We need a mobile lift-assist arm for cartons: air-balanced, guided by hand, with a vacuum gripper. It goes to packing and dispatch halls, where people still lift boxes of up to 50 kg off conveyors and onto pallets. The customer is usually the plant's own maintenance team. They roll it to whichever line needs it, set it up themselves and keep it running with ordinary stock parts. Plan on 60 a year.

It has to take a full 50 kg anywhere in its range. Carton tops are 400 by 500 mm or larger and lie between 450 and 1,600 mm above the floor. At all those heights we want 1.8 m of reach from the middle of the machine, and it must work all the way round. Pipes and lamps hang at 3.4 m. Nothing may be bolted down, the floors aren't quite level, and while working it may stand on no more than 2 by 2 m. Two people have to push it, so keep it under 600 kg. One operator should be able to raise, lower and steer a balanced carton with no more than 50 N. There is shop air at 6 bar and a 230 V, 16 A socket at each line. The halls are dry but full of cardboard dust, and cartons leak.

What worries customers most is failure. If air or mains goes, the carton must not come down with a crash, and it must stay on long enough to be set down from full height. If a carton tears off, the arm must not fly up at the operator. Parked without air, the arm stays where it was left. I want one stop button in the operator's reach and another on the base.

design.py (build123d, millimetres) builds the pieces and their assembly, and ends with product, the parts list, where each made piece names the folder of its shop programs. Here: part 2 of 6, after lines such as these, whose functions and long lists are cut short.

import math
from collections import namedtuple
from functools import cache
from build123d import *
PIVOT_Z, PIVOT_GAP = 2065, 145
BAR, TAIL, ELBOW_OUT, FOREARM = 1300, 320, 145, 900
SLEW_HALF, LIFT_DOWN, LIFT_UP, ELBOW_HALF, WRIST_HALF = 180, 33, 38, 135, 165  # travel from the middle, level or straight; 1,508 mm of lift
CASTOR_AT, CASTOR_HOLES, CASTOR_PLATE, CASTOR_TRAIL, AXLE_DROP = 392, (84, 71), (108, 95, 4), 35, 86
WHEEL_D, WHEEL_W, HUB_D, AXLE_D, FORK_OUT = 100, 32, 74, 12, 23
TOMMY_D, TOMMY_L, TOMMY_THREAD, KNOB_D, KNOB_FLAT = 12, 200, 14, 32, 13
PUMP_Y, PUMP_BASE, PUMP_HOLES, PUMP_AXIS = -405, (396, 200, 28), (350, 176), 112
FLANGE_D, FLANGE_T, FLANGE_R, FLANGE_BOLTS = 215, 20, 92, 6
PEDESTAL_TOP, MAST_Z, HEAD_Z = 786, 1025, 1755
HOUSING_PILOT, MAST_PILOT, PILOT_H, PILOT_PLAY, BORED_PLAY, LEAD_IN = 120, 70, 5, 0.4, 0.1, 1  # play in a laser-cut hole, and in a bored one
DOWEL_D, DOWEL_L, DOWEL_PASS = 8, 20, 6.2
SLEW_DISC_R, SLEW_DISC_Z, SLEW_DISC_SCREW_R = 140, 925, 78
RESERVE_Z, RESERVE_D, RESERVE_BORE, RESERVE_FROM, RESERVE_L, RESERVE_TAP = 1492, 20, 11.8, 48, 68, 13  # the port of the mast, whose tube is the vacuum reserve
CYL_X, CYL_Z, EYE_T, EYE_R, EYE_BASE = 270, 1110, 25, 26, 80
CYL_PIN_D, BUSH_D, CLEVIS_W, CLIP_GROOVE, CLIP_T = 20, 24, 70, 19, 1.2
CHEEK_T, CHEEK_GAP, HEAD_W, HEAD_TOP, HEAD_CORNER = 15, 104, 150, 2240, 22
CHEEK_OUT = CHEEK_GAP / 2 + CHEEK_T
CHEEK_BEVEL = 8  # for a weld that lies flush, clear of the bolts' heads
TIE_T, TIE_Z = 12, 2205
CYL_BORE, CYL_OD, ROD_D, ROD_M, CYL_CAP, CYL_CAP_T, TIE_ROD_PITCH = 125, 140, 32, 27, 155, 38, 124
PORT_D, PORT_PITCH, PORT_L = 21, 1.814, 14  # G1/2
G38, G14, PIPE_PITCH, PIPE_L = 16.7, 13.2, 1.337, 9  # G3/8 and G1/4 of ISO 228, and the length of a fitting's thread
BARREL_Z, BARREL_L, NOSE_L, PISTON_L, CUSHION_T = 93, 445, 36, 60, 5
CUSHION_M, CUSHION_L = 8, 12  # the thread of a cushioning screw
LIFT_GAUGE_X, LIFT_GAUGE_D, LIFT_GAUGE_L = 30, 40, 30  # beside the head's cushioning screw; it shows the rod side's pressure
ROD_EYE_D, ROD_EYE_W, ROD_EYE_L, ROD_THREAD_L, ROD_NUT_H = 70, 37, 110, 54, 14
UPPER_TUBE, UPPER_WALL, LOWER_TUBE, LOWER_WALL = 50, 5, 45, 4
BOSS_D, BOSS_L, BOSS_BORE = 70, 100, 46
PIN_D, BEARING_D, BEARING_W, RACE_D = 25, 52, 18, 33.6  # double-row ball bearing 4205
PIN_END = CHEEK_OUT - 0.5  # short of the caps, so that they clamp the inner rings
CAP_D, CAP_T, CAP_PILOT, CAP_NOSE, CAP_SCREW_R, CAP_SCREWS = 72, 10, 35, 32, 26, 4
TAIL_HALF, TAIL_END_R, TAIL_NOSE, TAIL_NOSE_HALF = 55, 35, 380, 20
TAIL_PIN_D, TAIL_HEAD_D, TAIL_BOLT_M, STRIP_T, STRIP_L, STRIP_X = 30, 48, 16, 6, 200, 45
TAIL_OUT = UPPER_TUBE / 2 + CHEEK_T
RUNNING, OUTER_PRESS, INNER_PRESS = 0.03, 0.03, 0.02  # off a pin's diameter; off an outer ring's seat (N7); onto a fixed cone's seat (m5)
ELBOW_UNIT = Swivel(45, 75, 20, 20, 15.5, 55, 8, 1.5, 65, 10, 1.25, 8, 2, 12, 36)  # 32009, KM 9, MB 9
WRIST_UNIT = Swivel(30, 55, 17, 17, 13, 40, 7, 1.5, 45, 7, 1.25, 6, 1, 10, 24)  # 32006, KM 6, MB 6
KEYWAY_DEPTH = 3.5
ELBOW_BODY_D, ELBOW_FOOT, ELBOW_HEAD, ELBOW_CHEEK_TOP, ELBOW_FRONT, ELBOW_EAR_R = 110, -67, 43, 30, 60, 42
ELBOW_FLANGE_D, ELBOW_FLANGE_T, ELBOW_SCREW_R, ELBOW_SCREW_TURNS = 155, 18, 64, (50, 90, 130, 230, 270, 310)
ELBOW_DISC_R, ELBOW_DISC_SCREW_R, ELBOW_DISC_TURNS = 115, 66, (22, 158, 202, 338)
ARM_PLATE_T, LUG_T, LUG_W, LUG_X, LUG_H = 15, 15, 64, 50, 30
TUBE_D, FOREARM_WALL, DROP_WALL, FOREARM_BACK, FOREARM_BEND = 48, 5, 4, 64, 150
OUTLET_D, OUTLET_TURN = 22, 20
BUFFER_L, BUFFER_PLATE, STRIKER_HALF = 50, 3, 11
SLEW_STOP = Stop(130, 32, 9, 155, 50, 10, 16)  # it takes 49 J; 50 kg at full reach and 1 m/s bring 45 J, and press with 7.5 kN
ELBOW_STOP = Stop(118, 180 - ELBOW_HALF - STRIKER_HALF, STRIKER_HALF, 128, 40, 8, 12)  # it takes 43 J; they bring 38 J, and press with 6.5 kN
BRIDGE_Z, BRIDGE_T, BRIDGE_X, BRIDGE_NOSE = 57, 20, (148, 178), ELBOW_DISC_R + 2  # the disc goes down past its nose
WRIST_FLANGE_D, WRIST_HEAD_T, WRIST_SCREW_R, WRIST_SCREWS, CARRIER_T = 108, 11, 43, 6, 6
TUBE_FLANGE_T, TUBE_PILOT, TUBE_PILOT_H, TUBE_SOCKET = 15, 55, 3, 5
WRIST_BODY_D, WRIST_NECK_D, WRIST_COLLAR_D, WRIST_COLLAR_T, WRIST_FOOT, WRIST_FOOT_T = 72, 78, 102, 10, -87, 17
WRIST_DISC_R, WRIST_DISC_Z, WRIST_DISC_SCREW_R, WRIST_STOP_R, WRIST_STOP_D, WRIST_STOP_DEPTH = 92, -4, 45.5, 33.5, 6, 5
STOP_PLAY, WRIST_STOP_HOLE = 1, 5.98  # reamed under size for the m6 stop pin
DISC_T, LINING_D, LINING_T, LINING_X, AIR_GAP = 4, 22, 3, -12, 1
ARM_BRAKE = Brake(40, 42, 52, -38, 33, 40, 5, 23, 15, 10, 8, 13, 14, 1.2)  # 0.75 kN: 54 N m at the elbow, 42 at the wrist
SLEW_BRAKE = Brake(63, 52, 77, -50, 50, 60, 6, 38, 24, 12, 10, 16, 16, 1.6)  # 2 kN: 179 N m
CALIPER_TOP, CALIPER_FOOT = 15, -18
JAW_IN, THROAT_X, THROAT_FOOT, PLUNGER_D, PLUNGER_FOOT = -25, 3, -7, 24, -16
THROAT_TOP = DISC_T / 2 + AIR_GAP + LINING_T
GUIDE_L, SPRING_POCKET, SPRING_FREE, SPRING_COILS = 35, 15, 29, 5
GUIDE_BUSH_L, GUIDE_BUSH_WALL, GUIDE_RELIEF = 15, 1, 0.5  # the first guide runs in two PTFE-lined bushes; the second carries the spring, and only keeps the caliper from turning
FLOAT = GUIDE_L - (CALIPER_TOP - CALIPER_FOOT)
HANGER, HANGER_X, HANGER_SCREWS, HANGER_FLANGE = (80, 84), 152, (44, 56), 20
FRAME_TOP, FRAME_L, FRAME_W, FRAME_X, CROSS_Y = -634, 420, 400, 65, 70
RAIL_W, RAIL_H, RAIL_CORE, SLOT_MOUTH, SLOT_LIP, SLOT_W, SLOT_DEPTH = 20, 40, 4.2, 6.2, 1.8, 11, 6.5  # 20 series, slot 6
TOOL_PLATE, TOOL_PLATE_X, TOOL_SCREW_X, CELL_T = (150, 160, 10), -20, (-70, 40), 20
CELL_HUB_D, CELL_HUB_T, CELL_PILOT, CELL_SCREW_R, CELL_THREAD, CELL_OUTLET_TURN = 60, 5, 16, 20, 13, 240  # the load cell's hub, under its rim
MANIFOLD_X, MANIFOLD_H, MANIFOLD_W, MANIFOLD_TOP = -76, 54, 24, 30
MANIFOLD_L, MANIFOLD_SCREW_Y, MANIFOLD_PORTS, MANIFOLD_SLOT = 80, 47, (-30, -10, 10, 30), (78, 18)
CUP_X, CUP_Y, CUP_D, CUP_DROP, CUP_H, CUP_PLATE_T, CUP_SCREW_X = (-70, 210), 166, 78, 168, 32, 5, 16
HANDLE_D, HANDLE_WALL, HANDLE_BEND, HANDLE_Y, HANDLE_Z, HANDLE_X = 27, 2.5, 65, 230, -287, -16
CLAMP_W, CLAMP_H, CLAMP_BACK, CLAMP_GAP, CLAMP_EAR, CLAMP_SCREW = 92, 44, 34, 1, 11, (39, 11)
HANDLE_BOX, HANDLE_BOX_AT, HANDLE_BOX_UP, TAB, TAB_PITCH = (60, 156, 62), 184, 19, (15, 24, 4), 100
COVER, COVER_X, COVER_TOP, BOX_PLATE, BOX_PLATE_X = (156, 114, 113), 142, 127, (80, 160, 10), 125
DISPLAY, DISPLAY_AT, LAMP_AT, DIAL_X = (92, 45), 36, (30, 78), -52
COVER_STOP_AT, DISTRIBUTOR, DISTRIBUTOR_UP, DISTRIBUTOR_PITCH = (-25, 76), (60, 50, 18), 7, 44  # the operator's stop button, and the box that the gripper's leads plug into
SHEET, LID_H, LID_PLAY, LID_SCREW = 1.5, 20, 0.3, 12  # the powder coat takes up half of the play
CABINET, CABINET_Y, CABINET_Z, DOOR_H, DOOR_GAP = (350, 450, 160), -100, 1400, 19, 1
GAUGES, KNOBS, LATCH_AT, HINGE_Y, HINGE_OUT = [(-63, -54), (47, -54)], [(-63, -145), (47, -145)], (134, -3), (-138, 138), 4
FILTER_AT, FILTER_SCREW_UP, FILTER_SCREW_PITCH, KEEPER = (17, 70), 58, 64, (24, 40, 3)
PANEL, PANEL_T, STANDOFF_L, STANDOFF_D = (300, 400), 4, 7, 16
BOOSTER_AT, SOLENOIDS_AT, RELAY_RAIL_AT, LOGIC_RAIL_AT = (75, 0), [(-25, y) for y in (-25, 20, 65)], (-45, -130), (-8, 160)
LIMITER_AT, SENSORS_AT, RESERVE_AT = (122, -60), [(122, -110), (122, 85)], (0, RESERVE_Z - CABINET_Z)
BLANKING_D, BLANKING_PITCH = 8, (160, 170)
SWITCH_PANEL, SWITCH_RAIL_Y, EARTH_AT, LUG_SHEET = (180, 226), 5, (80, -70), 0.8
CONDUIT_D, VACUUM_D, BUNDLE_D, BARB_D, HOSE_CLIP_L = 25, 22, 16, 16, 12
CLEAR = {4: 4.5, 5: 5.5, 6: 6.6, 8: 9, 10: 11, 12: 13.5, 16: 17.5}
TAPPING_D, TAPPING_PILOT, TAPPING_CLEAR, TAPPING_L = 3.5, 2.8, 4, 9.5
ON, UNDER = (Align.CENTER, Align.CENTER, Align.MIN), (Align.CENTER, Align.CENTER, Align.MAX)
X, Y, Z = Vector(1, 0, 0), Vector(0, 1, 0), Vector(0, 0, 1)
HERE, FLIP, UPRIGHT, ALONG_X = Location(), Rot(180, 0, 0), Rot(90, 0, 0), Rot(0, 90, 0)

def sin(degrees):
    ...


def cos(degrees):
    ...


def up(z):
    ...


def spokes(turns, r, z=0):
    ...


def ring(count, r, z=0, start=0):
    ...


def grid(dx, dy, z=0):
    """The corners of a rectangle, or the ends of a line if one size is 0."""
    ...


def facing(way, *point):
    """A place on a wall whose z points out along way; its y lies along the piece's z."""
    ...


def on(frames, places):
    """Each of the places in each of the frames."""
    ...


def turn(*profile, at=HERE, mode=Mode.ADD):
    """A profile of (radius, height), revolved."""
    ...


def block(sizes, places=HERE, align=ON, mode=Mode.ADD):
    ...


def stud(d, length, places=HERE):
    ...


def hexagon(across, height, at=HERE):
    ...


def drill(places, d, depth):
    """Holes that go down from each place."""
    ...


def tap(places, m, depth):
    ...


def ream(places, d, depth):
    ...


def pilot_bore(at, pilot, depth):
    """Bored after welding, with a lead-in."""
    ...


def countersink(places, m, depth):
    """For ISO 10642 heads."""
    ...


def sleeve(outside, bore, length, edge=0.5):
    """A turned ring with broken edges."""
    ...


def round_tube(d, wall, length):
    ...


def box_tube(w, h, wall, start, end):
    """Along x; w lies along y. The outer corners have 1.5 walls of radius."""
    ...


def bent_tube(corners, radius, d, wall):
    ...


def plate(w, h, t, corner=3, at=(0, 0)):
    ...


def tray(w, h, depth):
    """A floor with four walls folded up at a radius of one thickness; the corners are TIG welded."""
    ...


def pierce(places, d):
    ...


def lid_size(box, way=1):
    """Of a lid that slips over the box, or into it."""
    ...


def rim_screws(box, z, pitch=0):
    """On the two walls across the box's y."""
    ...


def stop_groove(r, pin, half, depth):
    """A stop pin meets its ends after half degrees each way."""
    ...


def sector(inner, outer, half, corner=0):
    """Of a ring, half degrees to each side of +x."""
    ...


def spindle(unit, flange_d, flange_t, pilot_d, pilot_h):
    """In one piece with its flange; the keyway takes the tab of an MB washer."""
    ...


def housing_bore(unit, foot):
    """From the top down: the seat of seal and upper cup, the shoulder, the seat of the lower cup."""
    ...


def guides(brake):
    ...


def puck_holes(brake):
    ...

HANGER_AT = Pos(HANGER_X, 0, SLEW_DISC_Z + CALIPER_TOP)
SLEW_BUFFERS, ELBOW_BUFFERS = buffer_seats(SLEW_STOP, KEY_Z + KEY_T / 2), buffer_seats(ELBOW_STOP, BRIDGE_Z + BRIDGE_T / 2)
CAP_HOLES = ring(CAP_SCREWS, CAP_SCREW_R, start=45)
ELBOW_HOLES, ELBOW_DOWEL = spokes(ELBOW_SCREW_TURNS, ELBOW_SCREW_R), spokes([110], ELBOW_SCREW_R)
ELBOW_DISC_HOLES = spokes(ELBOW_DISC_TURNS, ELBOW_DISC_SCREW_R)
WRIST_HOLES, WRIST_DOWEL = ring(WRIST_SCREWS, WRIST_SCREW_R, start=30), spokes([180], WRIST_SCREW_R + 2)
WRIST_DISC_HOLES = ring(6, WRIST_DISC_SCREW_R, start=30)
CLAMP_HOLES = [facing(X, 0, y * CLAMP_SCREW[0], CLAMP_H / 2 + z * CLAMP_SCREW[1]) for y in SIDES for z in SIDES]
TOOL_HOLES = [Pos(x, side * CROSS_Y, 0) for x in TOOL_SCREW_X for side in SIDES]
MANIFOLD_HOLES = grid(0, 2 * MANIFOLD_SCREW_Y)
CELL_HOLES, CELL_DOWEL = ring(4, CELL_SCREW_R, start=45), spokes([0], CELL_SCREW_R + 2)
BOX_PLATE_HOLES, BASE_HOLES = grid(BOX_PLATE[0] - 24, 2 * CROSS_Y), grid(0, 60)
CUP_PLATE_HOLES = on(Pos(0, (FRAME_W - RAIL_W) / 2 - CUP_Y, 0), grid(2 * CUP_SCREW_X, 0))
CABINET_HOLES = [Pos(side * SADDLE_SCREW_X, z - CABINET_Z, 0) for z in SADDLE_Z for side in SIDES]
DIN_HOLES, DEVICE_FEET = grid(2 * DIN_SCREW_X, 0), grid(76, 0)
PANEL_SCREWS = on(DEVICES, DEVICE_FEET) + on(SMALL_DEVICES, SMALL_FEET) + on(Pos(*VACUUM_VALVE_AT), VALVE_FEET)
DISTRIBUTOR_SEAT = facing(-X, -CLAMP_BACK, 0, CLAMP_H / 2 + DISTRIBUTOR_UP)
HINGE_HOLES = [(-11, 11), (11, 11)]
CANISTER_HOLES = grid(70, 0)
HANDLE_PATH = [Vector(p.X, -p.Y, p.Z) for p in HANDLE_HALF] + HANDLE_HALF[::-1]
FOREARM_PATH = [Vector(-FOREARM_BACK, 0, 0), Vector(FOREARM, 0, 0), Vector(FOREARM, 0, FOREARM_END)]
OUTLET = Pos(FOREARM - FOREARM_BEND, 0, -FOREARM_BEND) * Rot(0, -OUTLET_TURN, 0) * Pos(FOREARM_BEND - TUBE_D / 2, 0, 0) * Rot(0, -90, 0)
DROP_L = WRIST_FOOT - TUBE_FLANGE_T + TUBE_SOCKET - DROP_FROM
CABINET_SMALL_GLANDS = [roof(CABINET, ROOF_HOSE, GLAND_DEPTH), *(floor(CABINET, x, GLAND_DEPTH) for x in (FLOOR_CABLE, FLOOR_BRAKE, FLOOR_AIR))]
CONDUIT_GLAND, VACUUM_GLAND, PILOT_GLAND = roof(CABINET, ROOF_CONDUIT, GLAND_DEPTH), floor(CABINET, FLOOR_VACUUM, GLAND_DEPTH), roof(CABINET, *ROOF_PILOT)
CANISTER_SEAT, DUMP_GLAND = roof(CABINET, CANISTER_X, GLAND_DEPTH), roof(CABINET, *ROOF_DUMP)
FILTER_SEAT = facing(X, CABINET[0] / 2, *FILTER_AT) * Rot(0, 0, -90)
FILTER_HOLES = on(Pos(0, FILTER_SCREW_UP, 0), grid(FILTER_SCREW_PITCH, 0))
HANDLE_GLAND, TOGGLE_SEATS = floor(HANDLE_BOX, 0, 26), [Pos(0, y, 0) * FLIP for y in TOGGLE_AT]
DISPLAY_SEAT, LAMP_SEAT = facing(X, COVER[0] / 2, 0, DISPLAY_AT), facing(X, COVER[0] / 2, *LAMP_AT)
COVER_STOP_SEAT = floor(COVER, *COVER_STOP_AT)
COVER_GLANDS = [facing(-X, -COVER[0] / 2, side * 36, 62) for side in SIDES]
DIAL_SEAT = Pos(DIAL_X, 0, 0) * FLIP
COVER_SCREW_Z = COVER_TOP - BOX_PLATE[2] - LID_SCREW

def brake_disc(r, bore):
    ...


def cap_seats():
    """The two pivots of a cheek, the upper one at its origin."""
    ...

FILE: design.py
@cache
def make_head_cheek():
    with BuildPart() as cheek:
        with BuildSketch() as outline:
            with Locations((0, HEAD_TOP - PIVOT_Z)):
                Rectangle(HEAD_W, HEAD_TOP - HEAD_Z - FLANGE_T, align=(Align.CENTER, Align.MAX))
            chamfer(outline.vertices().group_by(Axis.Y)[-1], HEAD_CORNER)
            fillet(outline.vertices().sort_by(Axis.Y)[2:], HEAD_CORNER)
        extrude(amount=CHEEK_T)
        chamfer(cheek.faces().sort_by(Axis.Z)[-1].edges().sort_by(Axis.Y)[0], CHEEK_BEVEL)
        cap_seats()
    return cheek.part


@cache
def make_head_tie():
    with BuildPart() as tie:
        block((HEAD_W, CHEEK_GAP, TIE_T))
    return tie.part


# ---- Cabinet

def hinge_screws(x, seam, way):
    """On the wall at x, on that way's side of the seam."""
    return [facing(X * math.copysign(1, x), x, y + dy, seam + way * dz) for y in HINGE_Y for dy, dz in HINGE_HOLES]


@cache
def make_cabinet():
    with BuildPart() as cabinet:
        tray(*CABINET)
        pierce(on(up(SHEET), CABINET_HOLES), CLEAR[8])
        pierce(CABINET_SMALL_GLANDS, 20.5)
        pierce([CONDUIT_GLAND, VACUUM_GLAND, CANISTER_SEAT], 32.5)
        pierce([PILOT_GLAND, DUMP_GLAND], 12.5)
        pierce(Pos(*RESERVE_AT, SHEET), RESERVE_D + 3)
        pierce(on(CANISTER_SEAT, CANISTER_HOLES) + on(FILTER_SEAT, FILTER_HOLES), CLEAR[5])
        pierce(hinge_screws(-CABINET[0] / 2, CABINET[2] + DOOR_GAP / 2, -1), TAPPING_PILOT)
    return cabinet.part


@cache
def make_door():
    """Seen from inside, so its x runs against the cabinet's."""
    with BuildPart() as door:
        tray(*CABINET[:2], DOOR_H)
        pierce([Pos(-x, y, SHEET) for x, y in GAUGES], 40.5)
        pierce([Pos(-x, y, SHEET) for x, y in (*KNOBS, LATCH_AT)], 20.5)
        pierce(hinge_screws(CABINET[0] / 2, DOOR_H + DOOR_GAP / 2, -1), TAPPING_PILOT)
    return door.part


@cache
def make_door_keeper():
    with BuildPart() as keeper:
        block(KEEPER)
    return keeper.part


@cache
def make_valve_panel():
    with BuildPart() as panel:
        plate(*PANEL, PANEL_T, 5)
        drill(on(up(PANEL_T), CABINET_HOLES), CLEAR[8], PANEL_T)
        drill(Pos(*RESERVE_AT, PANEL_T), RESERVE_D + 3, PANEL_T)
        drill(on(up(PANEL_T), PANEL_SCREWS + on([Pos(*RELAY_RAIL_AT), Pos(*LOGIC_RAIL_AT)], DIN_HOLES)), 4, PANEL_T)
    return panel.part


# ---- Parallelogram

@cache
def make_pivot_boss():
    r, end, shoulder = (BEARING_D - OUTER_PRESS) / 2, BOSS_L / 2, BOSS_L / 2 - BEARING_W
    half = [(BOSS_D / 2, end - 1), (BOSS_D / 2 - 1, end), (r + 1, end), (r, end - 1), (r, shoulder), (BOSS_BORE / 2, shoulder)]
    with BuildPart() as boss:
        turn(*half, *[(a, -z) for a, z in half[::-1]])
    return boss.part


def cope_start(height, d=BOSS_D):
    """How near to the axis of a round of d a tube of that height is sawn before it is coped."""
    return math.ceil(math.sqrt(d * d - height * height) / 2) + 2


def bar_tube(size, wall):
    box_tube(size, size, wall, cope_start(size) - BAR, -cope_start(size))
    drill([facing(Y, x, size / 2, 0) for x in (0, -BAR)], BOSS_D, size)


@cache
def make_upper_bar():
    with BuildPart() as bar:
        bar_tube(UPPER_TUBE, UPPER_WALL)
    return bar.part


@cache
def make_lower_bar():
    with BuildPart() as bar:
        bar_tube(LOWER_TUBE, LOWER_WALL)
    return bar.part


TAIL_TAPER = math.degrees(math.asin((TAIL_HALF - TAIL_END_R) / TAIL))


@cache
def make_tail_cheek():
    half = [(-TAIL_NOSE, TAIL_NOSE_HALF), (0, TAIL_HALF / cos(TAIL_TAPER)), (TAIL + TAIL_END_R * sin(TAIL_TAPER), TAIL_END_R * cos(TAIL_TAPER))]
    with BuildPart() as cheek:
        with BuildSketch():
            Polygon(*[(x, -y) for x, y in half], *half[::-1], align=None)
            with Locations((TAIL, 0)):
                Circle(TAIL_END_R)
        extrude(amount=CHEEK_T)
        drill(up(CHEEK_T), BOSS_D + 0.4, CHEEK_T)
        drill(Pos(TAIL, 0, CHEEK_T), TAIL_PIN_D, CHEEK_T)
    return cheek.part


@cache
def make_tail_strip():
    with BuildPart() as strip:
        block((STRIP_L, UPPER_TUBE, STRIP_T))
    return strip.part


@cache
def make_pivot_pin():
    r = (PIN_D - RUNNING) / 2
    with BuildPart() as pin:
        turn((0, -PIN_END), (r - 1, -PIN_END), (r, 1 - PIN_END), (r, PIN_END - 1), (r - 1, PIN_END), (0, PIN_END))
        tap(on([HERE, FLIP], up(PIN_END)), 8, 18)
    return pin.part


@cache
def make_pivot_cap():
    pilot, nose, rim = (CAP_PILOT - RUNNING) / 2, BOSS_L / 2 - CHEEK_OUT, CAP_D / 2
    with BuildPart() as cap:
        turn((0, 0), (PIN_D / 2, 0), (PIN_D / 2, nose + 0.5), (PIN_D / 2 + 0.5, nose), (CAP_NOSE / 2, nose), (pilot, nose + 2.5), (pilot, 0), (rim, 0), (rim, CAP_T - 1.5), (rim - 1.5, CAP_T), (0, CAP_T))
        countersink(up(CAP_T), 8, CAP_T)
        countersink(on(up(CAP_T), CAP_HOLES), 6, CAP_T)
    return cap.part


@cache
def make_bearing_spacer():
    with BuildPart() as spacer:
        sleeve(CAP_NOSE, PIN_D + 0.2, BOSS_L - 2 * BEARING_W)
    return spacer.part


@cache
def make_tail_pin():
    r, rim = (TAIL_PIN_D - RUNNING) / 2, TAIL_HEAD_D / 2
    with BuildPart() as pin:
        turn((0, -2 * TAIL_OUT), (r - 1, -2 * TAIL_OUT), (r, 1 - 2 * TAIL_OUT), (r, 0), (rim, 0), (rim, CAP_T - 1.5), (rim - 1.5, CAP_T), (0, CAP_T))
        tap(FLIP * up(2 * TAIL_OUT), TAIL_BOLT_M, 23)
    return pin.part


@cache
def make_tail_washer():
    with BuildPart() as washer:
        turn((0, 0), (TAIL_HEAD_D / 2, 0), (TAIL_HEAD_D / 2, CAP_T - 1.5), (TAIL_HEAD_D / 2 - 1.5, CAP_T), (0, CAP_T))
        drill(up(CAP_T), CLEAR[TAIL_BOLT_M], CAP_T)
    return washer.part


@cache
def make_eye_spacer():
    with BuildPart() as spacer:
        sleeve(38, TAIL_PIN_D + 0.2, (UPPER_TUBE - ROD_EYE_W) / 2 - 0.5)
    return spacer.part


# ---- Elbow and forearm

@cache
def make_elbow_cheek():
    front = -ELBOW_OUT - ELBOW_FRONT
    with BuildPart() as cheek:
        with BuildSketch():
            Polygon((front, ELBOW_CHEEK_TOP), (front, ELBOW_FOOT), (-ELBOW_OUT / 2, ELBOW_FOOT), (-ELBOW_EAR_R * cos(20), -PIVOT_GAP - ELBOW_EAR_R * sin(20)), (0, -PIVOT_GAP), (0, ELBOW_CHEEK_TOP), align=None)
            with Locations((0, -PIVOT_GAP / 2)):
                SlotCenterToCenter(PIVOT_GAP, 2 * ELBOW_EAR_R, rotation=90)
            with Locations((BRIDGE_X[0] - ELBOW_OUT, 0)):
                Rectangle(BRIDGE_X[1] - BRIDGE_X[0], BRIDGE_Z, align=Align.MIN)  # the horn under the stop bridge
        extrude(amount=CHEEK_T)
        cap_seats()
    return cheek.part


@cache
def make_elbow_housing():
    foot, r, top = ELBOW_FOOT - ELBOW_HEAD, ELBOW_BODY_D / 2, -ELBOW_UNIT.gap
    with BuildPart() as housing:
        turn(*housing_bore(ELBOW_UNIT, foot), (r - 1, foot), (r, foot + 1), (r, top - 1), (r - 1, top))
        block((ELBOW_BODY_D, CHEEK_GAP, -foot), align=UNDER, mode=Mode.INTERSECT)
    return housing.part


@cache
def make_stop_bridge():
    """It lies across both cheeks, under the forearm's sweep, and carries a buffer on each side of its nose."""
    base, slope = ELBOW_BUFFERS[1].position, math.tan(math.radians(ELBOW_STOP.face))
    half = [*((x, base.Y + slope * (x - base.X)) for x in (BRIDGE_NOSE, BRIDGE_X[0])), *((x, CHEEK_OUT) for x in BRIDGE_X)]
    with BuildPart() as bridge:
        with BuildSketch():
            Polygon(*[(x, -y) for x, y in half], *half[::-1], align=None)
        extrude(amount=BRIDGE_T)
        tap(on(up(-BRIDGE_Z), ELBOW_BUFFERS), ELBOW_STOP.m, ELBOW_STOP.stud + 3)
    return bridge.part


@cache
def make_brake_shelf():
    inner = ELBOW_FRONT - ELBOW_DISC_R
    with BuildPart() as shelf:
        with BuildSketch() as outline:
            with Locations((inner, 0)):
                Rectangle(ARM_BRAKE.outer + 4 - inner, 2 * CHEEK_OUT, align=(Align.MIN, Align.CENTER))
            chamfer(outline.vertices().group_by(Axis.X)[-1], 30)
            with Locations((LINING_X, 0)):
                RectangleRounded(ARM_BRAKE.width + 3, ARM_BRAKE.width + 3, 3, mode=Mode.SUBTRACT)
        extrude(amount=CARRIER_T)
        drill(on(up(CARRIER_T), guides(ARM_BRAKE)), ARM_BRAKE.guide_m, CARRIER_T)
    return shelf.part


@cache
def make_elbow_spindle():
    with BuildPart() as shaft:
        spindle(ELBOW_UNIT, ELBOW_FLANGE_D - 5, ELBOW_FLANGE_T, TUBE_PILOT, PILOT_H)
        drill(on(up(ELBOW_FLANGE_T), ELBOW_HOLES), 10, ELBOW_FLANGE_T)
        drill(on(up(ELBOW_FLANGE_T), ELBOW_DISC_HOLES), 6, ELBOW_FLANGE_T)
        drill(on(up(ELBOW_FLANGE_T), ELBOW_DOWEL), DOWEL_D, ELBOW_FLANGE_T)
    return shaft.part


@cache
def make_elbow_disc():
    with BuildPart() as disc:
        brake_disc(ELBOW_DISC_R, ELBOW_BODY_D + 4)
        drill(on(up(DISC_T), ELBOW_DISC_HOLES), CLEAR[6], DISC_T)
    return disc.part


@cache
def make_forearm_plate():
    with BuildPart() as disc:
        with BuildSketch():
            Circle(ELBOW_FLANGE_D / 2)
            add(sector(ELBOW_SCREW_R, ELBOW_STOP.reach, ELBOW_STOP.half, 4))  # the striker, under the tube
        extrude(amount=ARM_PLATE_T, dir=Z)
        pilot_bore(FLIP, TUBE_PILOT, ARM_PLATE_T)
        drill(on(up(ARM_PLATE_T), ELBOW_HOLES), CLEAR[10], ARM_PLATE_T)
        drill(on(up(ARM_PLATE_T), ELBOW_DOWEL), DOWEL_D, ARM_PLATE_T)
    return disc.part


@cache
def make_forearm_lug():
    with BuildPart() as lug:
        with BuildSketch():
            Rectangle(LUG_W, LUG_H, align=(Align.CENTER, Align.MAX))
            Circle(LUG_W / 2)
            with Locations((0, -LUG_H)):
                Rectangle(LUG_W, LUG_W, align=(Align.CENTER, Align.MAX), mode=Mode.SUBTRACT)
            Circle(TUBE_D / 2 + 0.2, mode=Mode.SUBTRACT)
        extrude(amount=LUG_T)
    return lug.part


@cache
def make_forearm_tube():
    with BuildPart() as tube:
        bent_tube(FOREARM_PATH, FOREARM_BEND, TUBE_D, FOREARM_WALL)
        drill(OUTLET * up(2), OUTLET_D, TUBE_D / 2)
    return tube.part


@cache
def make_tube_flange():
    """The pilot points down, the tube's socket up."""
    rim, pilot, bore, socket = WRIST_FLANGE_D / 2, TUBE_PILOT / 2 - 0.05, TUBE_D / 2 - FOREARM_WALL, TUBE_D / 2 + 0.15
    with BuildPart() as flange:
        turn((bore, -TUBE_PILOT_H), (pilot - 1, -TUBE_PILOT_H), (pilot, 1 - TUBE_PILOT_H), (pilot, 0), (rim - 1, 0), (rim, 1), (rim, TUBE_FLANGE_T - 1), (rim - 1, TUBE_FLANGE_T),
             (socket + 0.5, TUBE_FLANGE_T), (socket, TUBE_FLANGE_T - 0.5), (socket, TUBE_FLANGE_T - TUBE_SOCKET), (bore, TUBE_FLANGE_T - TUBE_SOCKET))
        drill(on(up(TUBE_FLANGE_T), WRIST_HOLES), CLEAR[8], TUBE_FLANGE_T)
        drill(on(up(TUBE_FLANGE_T), WRIST_DOWEL), WRIST_STOP_D, TUBE_FLANGE_T)
    return flange.part


# ---- Wrist

def wrist_holes(top, depth, d=8, dowel=WRIST_STOP_D):
    drill(on(up(top), WRIST_HOLES), d, depth)
    drill(on(up(top), WRIST_DOWEL), dowel, depth)


@cache
def make_brake_carrier():
    with BuildPart() as carrier:
        with BuildSketch():
            Circle(WRIST_FLANGE_D / 2)
            with Locations(((WRIST_DISC_R + ARM_BRAKE.outer) / 2, 0)):
                RectangleRounded(WRIST_DISC_R + ARM_BRAKE.outer, ARM_BRAKE.width, 6)
            Circle((TUBE_PILOT + PILOT_PLAY) / 2, mode=Mode.SUBTRACT)
        extrude(amount=CARRIER_T)
        wrist_holes(CARRIER_T, CARRIER_T, CLEAR[8], DOWEL_PASS)
        drill(on(Pos(WRIST_DISC_R, 0, CARRIER_T), guides(ARM_BRAKE)), ARM_BRAKE.guide_m, CARRIER_T)
    return carrier.part


@cache
def make_wrist_spindle():
    with BuildPart() as shaft:
        spindle(WRIST_UNIT, WRIST_FLANGE_D, WRIST_HEAD_T, TUBE_PILOT, 2.5)
        stop_groove(WRIST_STOP_R, WRIST_STOP_D, WRIST_HALF, WRIST_STOP_DEPTH)
        wrist_holes(WRIST_HEAD_T, WRIST_HEAD_T)
    return shaft.part


@cache
def make_wrist_housing():
    rim, body, collar, top = WRIST_FLANGE_D / 2, WRIST_BODY_D / 2, WRIST_DISC_Z - DISC_T / 2, -WRIST_UNIT.gap
    with BuildPart() as housing:
        turn(*housing_bore(WRIST_UNIT, WRIST_FOOT), (rim - 1, WRIST_FOOT), (rim, WRIST_FOOT + 1), (rim, WRIST_FOOT + WRIST_FOOT_T - 1), (rim - 1, WRIST_FOOT + WRIST_FOOT_T),
             (body, WRIST_FOOT + WRIST_FOOT_T), (body, collar - WRIST_COLLAR_T), (WRIST_COLLAR_D / 2, collar - WRIST_COLLAR_T), (WRIST_COLLAR_D / 2, collar),
             (WRIST_NECK_D / 2, collar), (WRIST_NECK_D / 2, top - 0.5), (WRIST_NECK_D / 2 - 0.5, top))
        wrist_holes(WRIST_FOOT + WRIST_FOOT_T, WRIST_FOOT_T)
        drill(on(up(collar), WRIST_DISC_HOLES), 4, WRIST_COLLAR_T)
        ream(Pos(WRIST_STOP_R, 0, top), WRIST_STOP_HOLE, 11)
    return housing.part


@cache
def make_wrist_disc():
    with BuildPart() as disc:
        brake_disc(WRIST_DISC_R, WRIST_NECK_D + PILOT_PLAY)
        countersink(on(up(DISC_T), WRIST_DISC_HOLES), 4, DISC_T)
    return disc.part


@cache
def make_drop_tube():
    with BuildPart() as tube:
        round_tube(TUBE_D, DROP_WALL, DROP_L)
    return tube.part


# ---- Brakes

@cache
def make_caliper(brake):
    with BuildPart() as caliper:
        with BuildSketch(Plane.XZ):
            Polygon((brake.inner, CALIPER_FOOT), (brake.outer, CALIPER_FOOT), (brake.outer, CALIPER_TOP), (JAW_IN, CALIPER_TOP), (JAW_IN, THROAT_TOP), (THROAT_X, THROAT_TOP), (THROAT_X, THROAT_FOOT), (brake.inner, THROAT_FOOT), align=None)
        extrude(amount=brake.width / 2, both=True)
        under, jaw = up(CALIPER_FOOT) * FLIP, THROAT_FOOT - CALIPER_FOOT
        drill(under * Pos(LINING_X, 0, 0), PLUNGER_D, jaw)
        bushed, sprung = on(under, guides(brake))[::-1]
        drill(bushed, brake.guide_d + 2 * GUIDE_BUSH_WALL, CALIPER_TOP - CALIPER_FOOT)
        drill(sprung, brake.guide_d + GUIDE_RELIEF, CALIPER_TOP - CALIPER_FOOT)
        drill(sprung, brake.spring + 0.5, SPRING_POCKET)
        drill(on(under, puck_holes(brake)[:2]), brake.screw, jaw)
        tap(on(under, puck_holes(brake)[2:]), brake.screw, jaw)
    return caliper.part


def make_caliper_spring(brake):
    return make_ring(brake.spring, brake.spring - 2 * brake.wire, SPRING_POCKET + FLOAT)


def make_guide_bush(brake):
    return make_ring(brake.guide_d + 2 * GUIDE_BUSH_WALL, brake.guide_d + 0.02, GUIDE_BUSH_L)


@cache
def make_pressing_block():
    r, top = PLUNGER_D / 2 - 0.05, -THROAT_TOP - PLUNGER_FOOT
    with BuildPart() as plunger:
        turn((0, -11), (3.2, -11), (4, -10.2), (4, -2.5), (3, -2.5), (3, 0), (r - 0.5, 0), (r, 0.5), (r, top - 0.5), (r - 0.5, top), (0, top))
    return plunger.part


@cache
def make_brake_hanger():
    height = MAST_Z - SLEW_DISC_Z - CALIPER_TOP
    with BuildPart() as hanger:
        block((*HANGER, height))
        tap(grid(*HANGER_SCREWS, height), 8, 18)
        seats = on(HANGER_AT.inverse(), SLEW_BUFFERS)
        ceiling = Pos(0, height - HANGER_FLANGE - seats[0].position.Z, 0)
        block((2 * HANGER[0], height, BUFFER_L), on(seats, ceiling), (Align.CENTER, Align.MAX, Align.MIN), Mode.SUBTRACT)  # room for the buffers
        tap(seats, SLEW_STOP.m, SLEW_STOP.stud + 3)
        tap(on(Pos(SLEW_DISC_R - HANGER_X, 0, 0) * FLIP, guides(SLEW_BRAKE)), SLEW_BRAKE.guide_m, SLEW_BRAKE.thread + 3)
    return hanger.part


# ---- Handlebar and gripper

@cache
def make_handlebar():
    with BuildPart() as bar:
        bent_tube(HANDLE_PATH, HANDLE_BEND, HANDLE_D, HANDLE_WALL)
    return bar.part


@cache
def make_handle_clamp():
    with BuildPart() as clamp:
        block((CLAMP_BACK - CLAMP_GAP, CLAMP_W, CLAMP_H), Pos(-(CLAMP_BACK + CLAMP_GAP) / 2, 0, 0))
        drill(up(CLAMP_H), TUBE_D, CLAMP_H)
        tap(on(Pos(-CLAMP_GAP, 0, 0), CLAMP_HOLES), 6, 17)
        tap(on(DISTRIBUTOR_SEAT, grid(DISTRIBUTOR_PITCH, 0)), 4, 10)
    return clamp.part


@cache
def make_clamp_cap():
    with BuildPart() as cap:
        with BuildSketch() as outline:
            Circle(TUBE_D / 2 + 6)
            Rectangle(2 * CLAMP_EAR, CLAMP_W)
            fillet(outline.vertices().filter_by_position(Axis.Y, -CLAMP_BACK, CLAMP_BACK).filter_by_position(Axis.X, CLAMP_EAR - 1, CLAMP_EAR + 1), 8.5)
            with Locations((CLAMP_GAP, 0)):
                Rectangle(CLAMP_W, CLAMP_W, align=(Align.MAX, Align.CENTER), mode=Mode.SUBTRACT)
            Circle(TUBE_D / 2, mode=Mode.SUBTRACT)
        extrude(amount=CLAMP_H)
        drill(on(Pos(CLAMP_EAR, 0, 0), CLAMP_HOLES), CLEAR[6], CLAMP_EAR)
    return cap.part


@cache
def make_box_tab():
    with BuildPart() as tab:
        block(TAB)
    return tab.part


@cache
def make_handle_box():
    with BuildPart() as box:
        tray(*HANDLE_BOX)
        pierce(TOGGLE_SEATS, 12.5)
        pierce(HANDLE_GLAND, 20.5)
        pierce(rim_screws(HANDLE_BOX, HANDLE_BOX[2] + 2 * SHEET - LID_SCREW), TAPPING_PILOT)
    return box.part


@cache
def make_handle_box_lid():
    with BuildPart() as lid:
        tray(*lid_size(HANDLE_BOX))
        pierce(rim_screws(lid_size(HANDLE_BOX), LID_SCREW), TAPPING_CLEAR)
    return lid.part

@cache
def make_tool_plate():
    t = TOOL_PLATE[2]
    with BuildPart() as tool:
        plate(*TOOL_PLATE, 6, (TOOL_PLATE_X, 0))
        with BuildSketch():
            with Locations((MANIFOLD_X, 0)):
                SlotOverall(*MANIFOLD_SLOT, rotation=90)
        extrude(amount=t, mode=Mode.SUBTRACT)
        drill(up(t), CELL_PILOT + PILOT_PLAY, t)
        drill(on(up(t), CELL_HOLES), CLEAR[8], t)
        drill(on(up(t), CELL_DOWEL), WRIST_STOP_D, t)
        drill(on(up(t), TOOL_HOLES), CLEAR[5], t)
        drill(on(Pos(MANIFOLD_X, 0, t), MANIFOLD_HOLES), 4, t)
    return tool.part


def rail_slot():
    """One T-slot, from the middle of its face inward."""
    half = [(SLOT_MOUTH / 2, 0), (SLOT_MOUTH / 2, SLOT_LIP), (SLOT_W / 2, SLOT_LIP), (SLOT_W / 2, SLOT_LIP + 1.4), (SLOT_W / 2 - 2.8, SLOT_DEPTH)]
    return half + [(-a, b) for a, b in half[::-1]]


def rail(length):
    """Along x; the face toward +y has two slots, top and bottom one each, and the outer face is smooth."""
    with BuildSketch(Plane.YZ) as section:
        Rectangle(RAIL_W, RAIL_H)
        with Locations(Pos(0, -RAIL_H / 2), Pos(0, RAIL_H / 2) * Rot(0, 0, 180), *on(Pos(RAIL_W / 2, 0), on(grid(0, RAIL_H / 2), Rot(0, 0, 90)))):
            Polygon(*rail_slot(), align=None, mode=Mode.SUBTRACT)
        with Locations(*grid(0, RAIL_H / 2)):
            Circle(RAIL_CORE / 2, mode=Mode.SUBTRACT)
        with Locations((-2.5, 0)):
            Rectangle(11, 8, mode=Mode.SUBTRACT)
    extrude(section.sketch, length / 2, both=True)


@cache
def make_side_rail():
    with BuildPart() as profile:
        rail(FRAME_L)
    return profile.part


@cache
def make_end_rail():
    with BuildPart() as profile:
        rail(FRAME_W - 2 * RAIL_W)
    return profile.part


@cache
def make_cross_rail():
    with BuildPart() as profile:
        rail(FRAME_L - 2 * RAIL_W)
    return profile.part


@cache
def make_cup_plate():
    with BuildPart() as holder:
        plate(2 * CUP_SCREW_X + 18, 50, CUP_PLATE_T, 5, (0, (FRAME_W / 2 - CUP_Y) - 25))
        drill(up(CUP_PLATE_T), 12.5, CUP_PLATE_T)
        drill(on(up(CUP_PLATE_T), CUP_PLATE_HOLES), CLEAR[5], CUP_PLATE_T)
    return holder.part


@cache
def make_box_plate():
    with BuildPart() as holder:
        plate(*BOX_PLATE)
        drill(on(up(BOX_PLATE[2]), BOX_PLATE_HOLES), CLEAR[5], BOX_PLATE[2])
        drill(on(up(BOX_PLATE[2]), BASE_HOLES), 5, BOX_PLATE[2])
    return holder.part


@cache
def make_gripper_base():
    with BuildPart() as base:
        tray(*lid_size(COVER, -1))
        pierce(on(Pos(BOX_PLATE_X - COVER_X, 0, SHEET), BASE_HOLES), CLEAR[5])
        pierce(rim_screws(lid_size(COVER, -1), LID_SCREW), TAPPING_PILOT)
    return base.part


@cache
def make_gripper_cover():
    with BuildPart() as cover:
        tray(*COVER)
        block((DISPLAY[0] + 0.4, DISPLAY[1] + 0.4, SHEET), DISPLAY_SEAT, UNDER, Mode.SUBTRACT)
        pierce([LAMP_SEAT, COVER_STOP_SEAT], 22.5)
        pierce([DIAL_SEAT, *COVER_GLANDS], 12.5)
        pierce(rim_screws(COVER, COVER_SCREW_Z), TAPPING_CLEAR)
    return cover.part


# ---- Standard parts

@cache
def make_cap_screw(m, length):
    head = {4: 7, 5: 8.5, 6: 10, 8: 13, 10: 16, 12: 18}[m]
    with BuildPart() as screw:
        turn((0, -length), (m / 2, -length), (m / 2, 0), (head / 2, 0), (head / 2, m), (0, m))
        with BuildSketch(Plane.XY.offset(m)):
            RegularPolygon(0.4 * m, 6, major_radius=False)
        extrude(amount=-0.55 * m, mode=Mode.SUBTRACT)
    return screw.part


@cache
def make_sunk_screw(m, length):
    with BuildPart() as screw:
        turn((0, -length), (m / 2, -length), (m / 2, -0.62 * m), (1.12 * m, 0), (0, 0))
        with BuildSketch():
            RegularPolygon(0.32 * m, 6, major_radius=False)
        extrude(amount=-0.44 * m, mode=Mode.SUBTRACT)
    return screw.part


@cache
def make_hexagon_bolt(m, length, across, height):
    with BuildPart() as bolt:
        hexagon(across, height)
        stud(m, length, FLIP)
    return bolt.part


@cache
def make_weld_stud():
    with BuildPart() as pin:
        stud(5.5, LUG_SHEET)
        stud(4, 8)
    return pin.part


@cache
def make_button_screw(m, length, head, height):
    with BuildPart() as screw:
        turn((0, -length), (m / 2, -length), (m / 2, 0), (head / 2, 0), (head / 2 - 0.5, 0.45 * height), (head / 4, height), (0, height))
    return screw.part


@cache
def make_flanged_screw():
    with BuildPart() as screw:
        turn((0, -16), (4, -16), (4, 0), (8.9, 0), (8.9, 1.5), (7, 1.5), (5.8, 3.2), (3.6, 4.4), (0, 4.4))
        with BuildSketch(Plane.XY.offset(4.4)):
            RegularPolygon(2.5, 6, major_radius=False)
        extrude(amount=-2.6, mode=Mode.SUBTRACT)
    return screw.part


@cache
def make_nut(m, across, height, insert=0):
    with BuildPart() as nut:
        hexagon(across, height)
        if insert:
            turn((0, height), (0.47 * across, height), (0.4 * across, height + insert), (0, height + insert))
        drill(up(height + insert), m, height + insert)
    return nut.part


@cache
def make_ring(outside, bore, length):
    with BuildPart() as part:
        round_tube(outside, (outside - bore) / 2, length)
    return part.part


@cache
def make_dowel(d, length):
    with BuildPart() as pin:
        stud(d, length)
    return pin.part


@cache
def make_circlip(groove, width, t, gap):
    with BuildPart() as clip:
        round_tube(groove + 2 * width, width, t)
        block((gap, groove, t), Pos(0, groove / 2, 0), mode=Mode.SUBTRACT)
    return clip.part


@cache
def make_buffer(stop):
    """Bonded between two steel plates: one carries the stud, and the striker meets the other."""
    r = stop.d / 2
    with BuildPart() as buffer:
        turn((0, -stop.stud), (stop.m / 2, -stop.stud), (stop.m / 2, 0), (r, 0), (r, BUFFER_PLATE), (r - 0.5, BUFFER_PLATE), (r - 0.5, BUFFER_L - BUFFER_PLATE), (r, BUFFER_L - BUFFER_PLATE), (r, BUFFER_L), (0, BUFFER_L))
    return buffer.part


@cache
def make_hose_clip():
    with BuildPart() as clip:
        stud(VACUUM_D + 1.5, HOSE_CLIP_L, FLIP)
        stud(8, 18, facing(Y, VACUUM_D / 2 + 4, -9, -HOSE_CLIP_L / 2))
        drill(HERE, BARB_D, HOSE_CLIP_L)
    return clip.part


def raceway(unit, z):
    wall = (unit.D - unit.d) / 2
    return unit.D / 2 - wall * (0.32 - 0.2 * z / unit.C)


@cache
def make_cup(unit):
    with BuildPart() as cup:
        turn((raceway(unit, 0), 0), (unit.D / 2, 0), (unit.D / 2, unit.C), (raceway(unit, unit.C), unit.C))
    return cup.part


@cache
def make_cone(unit):
    """With its rollers and cage."""
    small, rib = unit.T - unit.B, unit.land / 2 + 1
    with BuildPart() as cone:
        turn((unit.d / 2, small), (rib - 3, small), (rib - 3, small + 1), (raceway(unit, small + 1), small + 1), (raceway(unit, unit.C), unit.C), (rib, unit.C + 2), (rib, unit.T), (unit.d / 2, unit.T))
    return cone.part


@cache
def make_lip_seal(unit):
    a, b = unit.land / 2, unit.D / 2
    with BuildPart() as seal:
        turn((b, 0), (b, unit.seal), (a + 1, unit.seal), (a, 2.5), (a, 1.5), (a + 2.5, 1.5), (a + 2.5, unit.seal - 2), (b - 2, unit.seal - 2), (b - 2, 0))
    return seal.part


@cache
def make_bearing_nut(unit):
    with BuildPart() as nut:
        sleeve(unit.nut_d, unit.d, unit.nut_h)
        block((5, 6, unit.nut_h), ring(4, unit.nut_d / 2), mode=Mode.SUBTRACT)
    return nut.part


@cache
def make_tab_washer(unit):
    """Its tab lies in the spindle's keyway, and one tooth is bent down into a slot of the nut."""
    rim = unit.nut_d / 2
    with BuildPart() as washer:
        round_tube(unit.nut_d - 8, rim - 4.1 - unit.d / 2, unit.washer)
        block((2 * (KEYWAY_DEPTH - 1), unit.keyway - 1, unit.washer), Pos(unit.d / 2, 0, 0))
        block((7, 5, unit.washer), ring(13, rim - 1.5)[1:])
        block((4, 5, unit.washer), Pos(rim - 3, 0, 0))
        block((unit.washer, 5, 5), Pos(rim - 1 - unit.washer / 2, 0, 0), UNDER)
    return washer.part


@cache
def make_blanking_plug():
    with BuildPart() as plug:
        turn((0, -5), (BLANKING_D / 2, -5), (BLANKING_D / 2, 0), (6.5, 0), (6, 3), (3, 4.5), (0, 4.5))
    return plug.part


@cache
def make_end_cap(d, height):
    with BuildPart() as cap:
        stud(d, height)
        drill(up(height), d - 4, height - 2)
    return cap.part


@cache
def make_grommet(hole, bore, length):
    with BuildPart() as grommet:
        turn((bore / 2, -length), (hole / 2, -length), (hole / 2, 0), (hole / 2 + 3, 0), (hole / 2 + 2, 3), (bore / 2, 3))
    return grommet.part


@cache
def make_guide_screw(brake, head, height):
    r, m, tip = brake.guide_d / 2 - 0.02, brake.guide_m / 2, -GUIDE_L - brake.thread
    with BuildPart() as screw:
        turn((0, tip), (m, tip), (m, -GUIDE_L), (r, -GUIDE_L), (r, 0), (head / 2, 0), (head / 2, height), (0, height))
        with BuildSketch(Plane.XY.offset(height)):
            RegularPolygon(brake.guide_d / 4, 6, major_radius=False)
        extrude(amount=-0.6 * height, mode=Mode.SUBTRACT)
    return screw.part


@cache
def make_knob():
    with BuildPart() as knob:
        Sphere(KNOB_D / 2)
        split(bisect_by=Plane.XY.offset(-KNOB_FLAT))
        drill(up(-KNOB_FLAT) * FLIP, TOMMY_D, 16)
    return knob.part


# ---- Bought units: castors and pump

@cache
def make_castor_plate():
    with BuildPart() as top:
        plate(*CASTOR_PLATE, 8)
        stud(58, 6, FLIP)
        stud(14, 13, FLIP)
        drill(grid(*CASTOR_HOLES, CASTOR_PLATE[2]), CLEAR[8], CASTOR_PLATE[2])
    return top.part


@cache
def make_castor_fork(pedal):
    axle, crown = (CASTOR_TRAIL, -AXLE_DROP), -CASTOR_PLATE[2] - 6
    with BuildPart() as fork:
        with BuildSketch(Plane.XZ):
            Polygon((-27, crown - 6), (-22, -42), (axle[0] - 12, axle[1] - 8), (axle[0] + 14, axle[1]), (axle[0] + 6, -40), (30, crown - 6), align=None)
            with Locations(axle):
                Circle(14.5)
        extrude(amount=FORK_OUT, both=True)
        block((200, WHEEL_W + 8, 200), up(crown - 12), UNDER, Mode.SUBTRACT)
        stud(58, 9, up(crown - 9))
        drill(up(crown), 14.1, 7.1)
        drill(facing(Y, axle[0], FORK_OUT, axle[1]), AXLE_D, 2 * FORK_OUT)
        if pedal:
            block((80, WHEEL_W + 8, 4), Pos(60, 0, crown - 14))
            block((34, WHEEL_W + 14, 4), Pos(110, 0, crown - 18) * Rot(0, 20, 0))
    return fork.part


@cache
def make_castor_axle():
    """A bolt with its nut."""
    with BuildPart() as axle:
        stud(AXLE_D, 2 * FORK_OUT + 10, up(-FORK_OUT))
        for end in (HERE, FLIP):
            hexagon(17, 7, end * up(FORK_OUT))
    return axle.part


@cache
def make_castor_hub():
    with BuildPart() as hub:
        half = [(HUB_D / 2, WHEEL_W / 2 - 1), (HUB_D / 2 - 5, WHEEL_W / 2 - 1), (HUB_D / 2 - 8, 9), (18, 9), (15, WHEEL_W / 2 + 3.8), (AXLE_D / 2 + 0.05, WHEEL_W / 2 + 3.8)]
        turn(*half, *[(r, -z) for r, z in half[::-1]])
    return hub.part


@cache
def make_castor_tyre():
    with BuildPart() as tyre:
        with Locations(HERE):
            Cylinder(WHEEL_D / 2, WHEEL_W)
        fillet(tyre.edges().filter_by(GeomType.CIRCLE), 8)
        drill(up(WHEEL_W), HUB_D, 2 * WHEEL_W)
    return tyre.part


def pump_axis(x):
    return Pos(x, 0, PUMP_AXIS) * ALONG_X


PUMP_FEET = on(Pos(-132, 0, PUMP_BASE[2] + 12), grid(100, 124)) + on(Pos(126, 0, PUMP_BASE[2] + 10), grid(48, 108))
PUMP_BARB, PUMP_RESERVE, TERMINAL_LID = Pos(150, -45, PUMP_AXIS + 147), facing(-X, 48, 64, PUMP_AXIS + 88), Pos(-104, 5, PUMP_AXIS + 112)


@cache
def make_pump_base():
    length, width, height = PUMP_BASE
    half = [(width / 2, 0), (width / 2, 3), (width / 2 - 21, 3), (width / 2 - 21, height), (0, height), (0, height - 3), (width / 2 - 24, height - 3), (width / 2 - 24, 0)]
    with BuildPart() as base:
        with BuildSketch(Plane.YZ):
            Polygon(*half, align=None)
            mirror(about=Plane.YZ)
        extrude(amount=length / 2, both=True)
        drill(grid(*PUMP_HOLES, 3), CLEAR[8], 3)
    return base.part


@cache
def make_pump_motor():
    with BuildPart() as motor:
        turn((0, 0), (60, 0), (76, 14), (78, 72), (64, 72), (64, 212), (72, 212), (72, 226), (40, 238), (0, 238), at=pump_axis(-272))
        block((24, 3, 134), on(pump_axis(-198), spokes([a for a in range(0, 360, 12) if 40 < a < 140 or 220 < a < 320], 66)))
        block((3, 60, 8), on(pump_axis(-278), [Pos(x, 0, 0) for x in range(-36, 37, 12)]), mode=Mode.SUBTRACT)
        block((124, 146, 12), Pos(-132, 0, PUMP_BASE[2]))
        block((100, 84, 30), Pos(-132, 0, PUMP_BASE[2]))
        block((80, 10, 44), Pos(-130, -75, PUMP_AXIS - 22))
        with BuildSketch(Plane.XY.offset(PUMP_AXIS + 56)):
            with Locations((-104, 5)):
                RectangleRounded(128, 120, 10)
        extrude(amount=56)
        chamfer(motor.faces().sort_by(Axis.Z)[-1].edges(), 5)
        with BuildSketch(Plane(TERMINAL_LID * up(-15))):  # the lid's seam
            RectangleRounded(130, 122, 11)
            RectangleRounded(126, 118, 9, mode=Mode.SUBTRACT)
        extrude(amount=1.2, mode=Mode.SUBTRACT)
        drill(on(TERMINAL_LID, grid(102, 94)), 10, 5)
        stud(7, 3, on(TERMINAL_LID, grid(102, 94, -5)))
        stud(22, 16, facing(Y, -70, 65, PUMP_AXIS + 84))
    return motor.part


@cache
def make_foot_bolt():
    """Its head and washer."""
    with BuildPart() as bolt:
        stud(16, 1.6)
        hexagon(13, 7)
    return bolt.part


@cache
def make_rating_plate():
    with BuildPart() as label:
        block((74, 38, 0.6))
    return label.part


@cache
def make_pump_body():
    with BuildPart() as pump:
        turn((0, 0), (7, 0), (7, 30), (26, 30), (26, 70), (7, 70), (7, 98), (34, 98), (56, 112), (62, 112), (62, 124), (48, 124), (48, 196), (62, 196), (62, 214), (0, 214), at=pump_axis(-34))
        block((24, 4, 72), on(pump_axis(90), ring(22, 52)))
        block((70, 130, 10), Pos(126, 0, PUMP_BASE[2]))
        block((54, 60, 34), Pos(126, 0, PUMP_BASE[2]))
        block((62, 120, 60), Pos(135, 0, PUMP_AXIS + 50))
        stud(72, 128, Pos(66, 64, PUMP_AXIS + 88) * ALONG_X)  # filter case
        stud(8, 4, on(Pos(194, 64, PUMP_AXIS + 88) * ALONG_X, ring(4, 28, start=45)))  # its cover's screws
        stud(19, 18, PUMP_RESERVE * FLIP)
        stud(34, 70, [Pos(150, -45, PUMP_AXIS + 55), Pos(110, -10, PUMP_AXIS + 55), Pos(110, 50, PUMP_AXIS + 66), Pos(165, 50, PUMP_AXIS + 66)])
        drill([Pos(110, -10, PUMP_AXIS + 125), Pos(110, 50, PUMP_AXIS + 136), Pos(165, 50, PUMP_AXIS + 136)], 22, 12)
        stud(BARB_D, 22, PUMP_BARB * FLIP)
        stud(14, 50, Pos(160, -45, PUMP_AXIS + 102) * ALONG_X)
        with BuildSketch(Plane.YZ.offset(-28)):  # coupling guard
            with Locations((0, PUMP_BASE[2])):
                Rectangle(92, PUMP_AXIS + 20 - PUMP_BASE[2], align=(Align.CENTER, Align.MIN))
            with Locations((0, PUMP_AXIS + 20)):
                Circle(46)
                Circle(43, mode=Mode.SUBTRACT)
            with Locations((0, PUMP_BASE[2])):
                Rectangle(86, PUMP_AXIS + 20 - PUMP_BASE[2], align=(Align.CENTER, Align.MIN), mode=Mode.SUBTRACT)
        extrude(amount=90)
        block((44, 92, 3), Pos(80, 0, PUMP_BASE[2]))
    return pump.part


@cache
def make_pump_cowl():
    with BuildPart() as cowl:
        turn((0, 0), (72, 0), (72, 88), (66, 95), (0, 95))
        mesh = [Pos(8 * i + 4 * (j % 2), 7 * j, 95) for i in range(-7, 8) for j in range(-7, 8)]
        drill([at for at in mesh if math.hypot(at.position.X, at.position.Y) < 53], 5.5, 4)
    return cowl.part


@cache
def make_relief_valve():
    with BuildPart() as valve:
        turn((0, 0), (10, 0), (10, 10), (23, 12), (23, 30), (21, 31), (23, 32), (23, 52), (18, 56), (0, 56))
    return valve.part


def gauge_case(d, depth, at=HERE):
    """With hub and needle; the dial lies 3 under the rim."""
    stud(d, depth, at)
    drill(at * up(depth), d - 8, 3.5)
    stud(4, 2, at * up(depth - 3.5))
    block((d / 2 - 6, 1.6, 0.8), at * up(depth - 2.4) * Rot(0, 0, 130) * Pos(d / 4 - 5, 0, 0))


@cache
def make_round_gauge(d, depth):
    with BuildPart() as gauge:
        gauge_case(d, depth)
    return gauge.part


def make_dial(d):
    return make_ring(d - 8, 4, 0.5)


# ---- Bought units: cylinders

def rod_pin(dip):
    """From the cylinder's foot pin to the tail pin."""
    return Vector(TAIL * cos(dip) - CYL_X, 0, PIVOT_Z + TAIL * sin(dip) - CYL_Z)


BARREL_TOP = BARREL_Z + BARREL_L
ROD_L = rod_pin(LIFT_DOWN).length + 1.5 - (BARREL_TOP - CUSHION_T)  # tail pin to the piston's top
TIE_RODS, TIE_ROD_L = grid(TIE_ROD_PITCH, TIE_ROD_PITCH), BARREL_L + 2 * CYL_CAP_T + 26
LIFT_GAUGE = facing(-Y, LIFT_GAUGE_X, -CYL_CAP / 2, BARREL_TOP + CYL_CAP_T / 2)


def cushion_seat(z):
    return facing(-Y, 0, 3 - CYL_CAP / 2, z + CYL_CAP_T / 2)


def port_seat(z, way):
    return facing(way, *(way * CYL_CAP / 2 + Z * (z + CYL_CAP_T / 2)))


def cylinder_end(z, *ways):
    """With a port toward each of the ways."""
    with BuildSketch(Plane.XY.offset(z)) as outline:
        RectangleRounded(CYL_CAP, CYL_CAP, 12)
    extrude(outline.sketch, CYL_CAP_T)
    drill(on(up(z + CYL_CAP_T), TIE_RODS), 12, CYL_CAP_T)
    drill([port_seat(z, way) for way in ways], 12, CYL_CAP / 2 - 32)
    drill([port_seat(z, way) for way in ways], PORT_D, PORT_L)
    drill(cushion_seat(z) * up(3), 12, 3)
    drill(cushion_seat(z), CUSHION_M, CUSHION_L + 2)


@cache
def make_cylinder_cap():
    low = BARREL_Z - CYL_CAP_T
    with BuildPart() as cap:
        with BuildSketch(Plane.XZ):
            Circle(22)
            Polygon((-21, -6), (21, -6), (44, low - 12), (-44, low - 12), align=None)
        extrude(amount=CLEVIS_W / 2, both=True)
        block((100, EYE_T + 1, 100), up(low - 12), UNDER, Mode.SUBTRACT)
        drill(facing(Y, 0, CLEVIS_W / 2, 0), CYL_PIN_D, CLEVIS_W)
        block((108, 108, 12), up(low - 12))
        cylinder_end(low, X)
        drill(Pos(40, 0, BARREL_Z), 14, CYL_CAP_T / 2)
    return cap.part


@cache
def make_cylinder_head():
    top = BARREL_TOP + CYL_CAP_T
    with BuildPart() as head:
        cylinder_end(BARREL_TOP, X, Y)  # the second port is for the dump valve
        turn((0, top), (30, top), (30, top + NOSE_L - 14), (23, top + NOSE_L - 8), (23, top + NOSE_L), (0, top + NOSE_L))
        drill(up(top + NOSE_L), ROD_D + 6, NOSE_L + CYL_CAP_T)
        drill(on(spokes((0, 90), 40, BARREL_TOP), FLIP), 14, CYL_CAP_T / 2)
        drill(LIFT_GAUGE, G14, PIPE_L + 3)
        drill(LIFT_GAUGE, 6, CYL_CAP / 2 - 36)
        drill(Pos(LIFT_GAUGE_X, -40, BARREL_TOP) * FLIP, 5, CYL_CAP_T / 2)
    return head.part


@cache
def make_tie_rod():
    with BuildPart() as rod:
        stud(12, TIE_ROD_L)
    return rod.part


@cache
def make_piston_rod():
    """From the tail pin down, with its piston."""
    end, r = -ROD_EYE_L - ROD_NUT_H, CYL_BORE / 2 - 0.1
    with BuildPart() as rod:
        turn((0, end + ROD_THREAD_L), (ROD_M / 2, end + ROD_THREAD_L), (ROD_M / 2, end), (ROD_D / 2, end), (ROD_D / 2, -ROD_L), (r, -ROD_L), (r, -ROD_L - PISTON_L), (0, -ROD_L - PISTON_L))
        for z in (8, PISTON_L - 16):
            turn((r - 6, -ROD_L - z), (r, -ROD_L - z), (r, -ROD_L - z - 8), (r - 6, -ROD_L - z - 8), mode=Mode.SUBTRACT)
    return rod.part


@cache
def make_rod_eye():
    with BuildPart() as eye:
        stud(ROD_EYE_D, 25, facing(Y, 0, -12.5, 0))
        stud(42, ROD_EYE_W, facing(Y, 0, -ROD_EYE_W / 2, 0))
        turn((0, -ROD_EYE_L), (22, -ROD_EYE_L), (22, 20 - ROD_EYE_L), (20, 22 - ROD_EYE_L), (20, -46), (12, -28), (0, -28))
        drill(facing(Y, 0, ROD_EYE_W / 2, 0), TAIL_PIN_D, ROD_EYE_W)
        drill(up(-ROD_EYE_L) * FLIP, ROD_M, 50)
    return eye.part
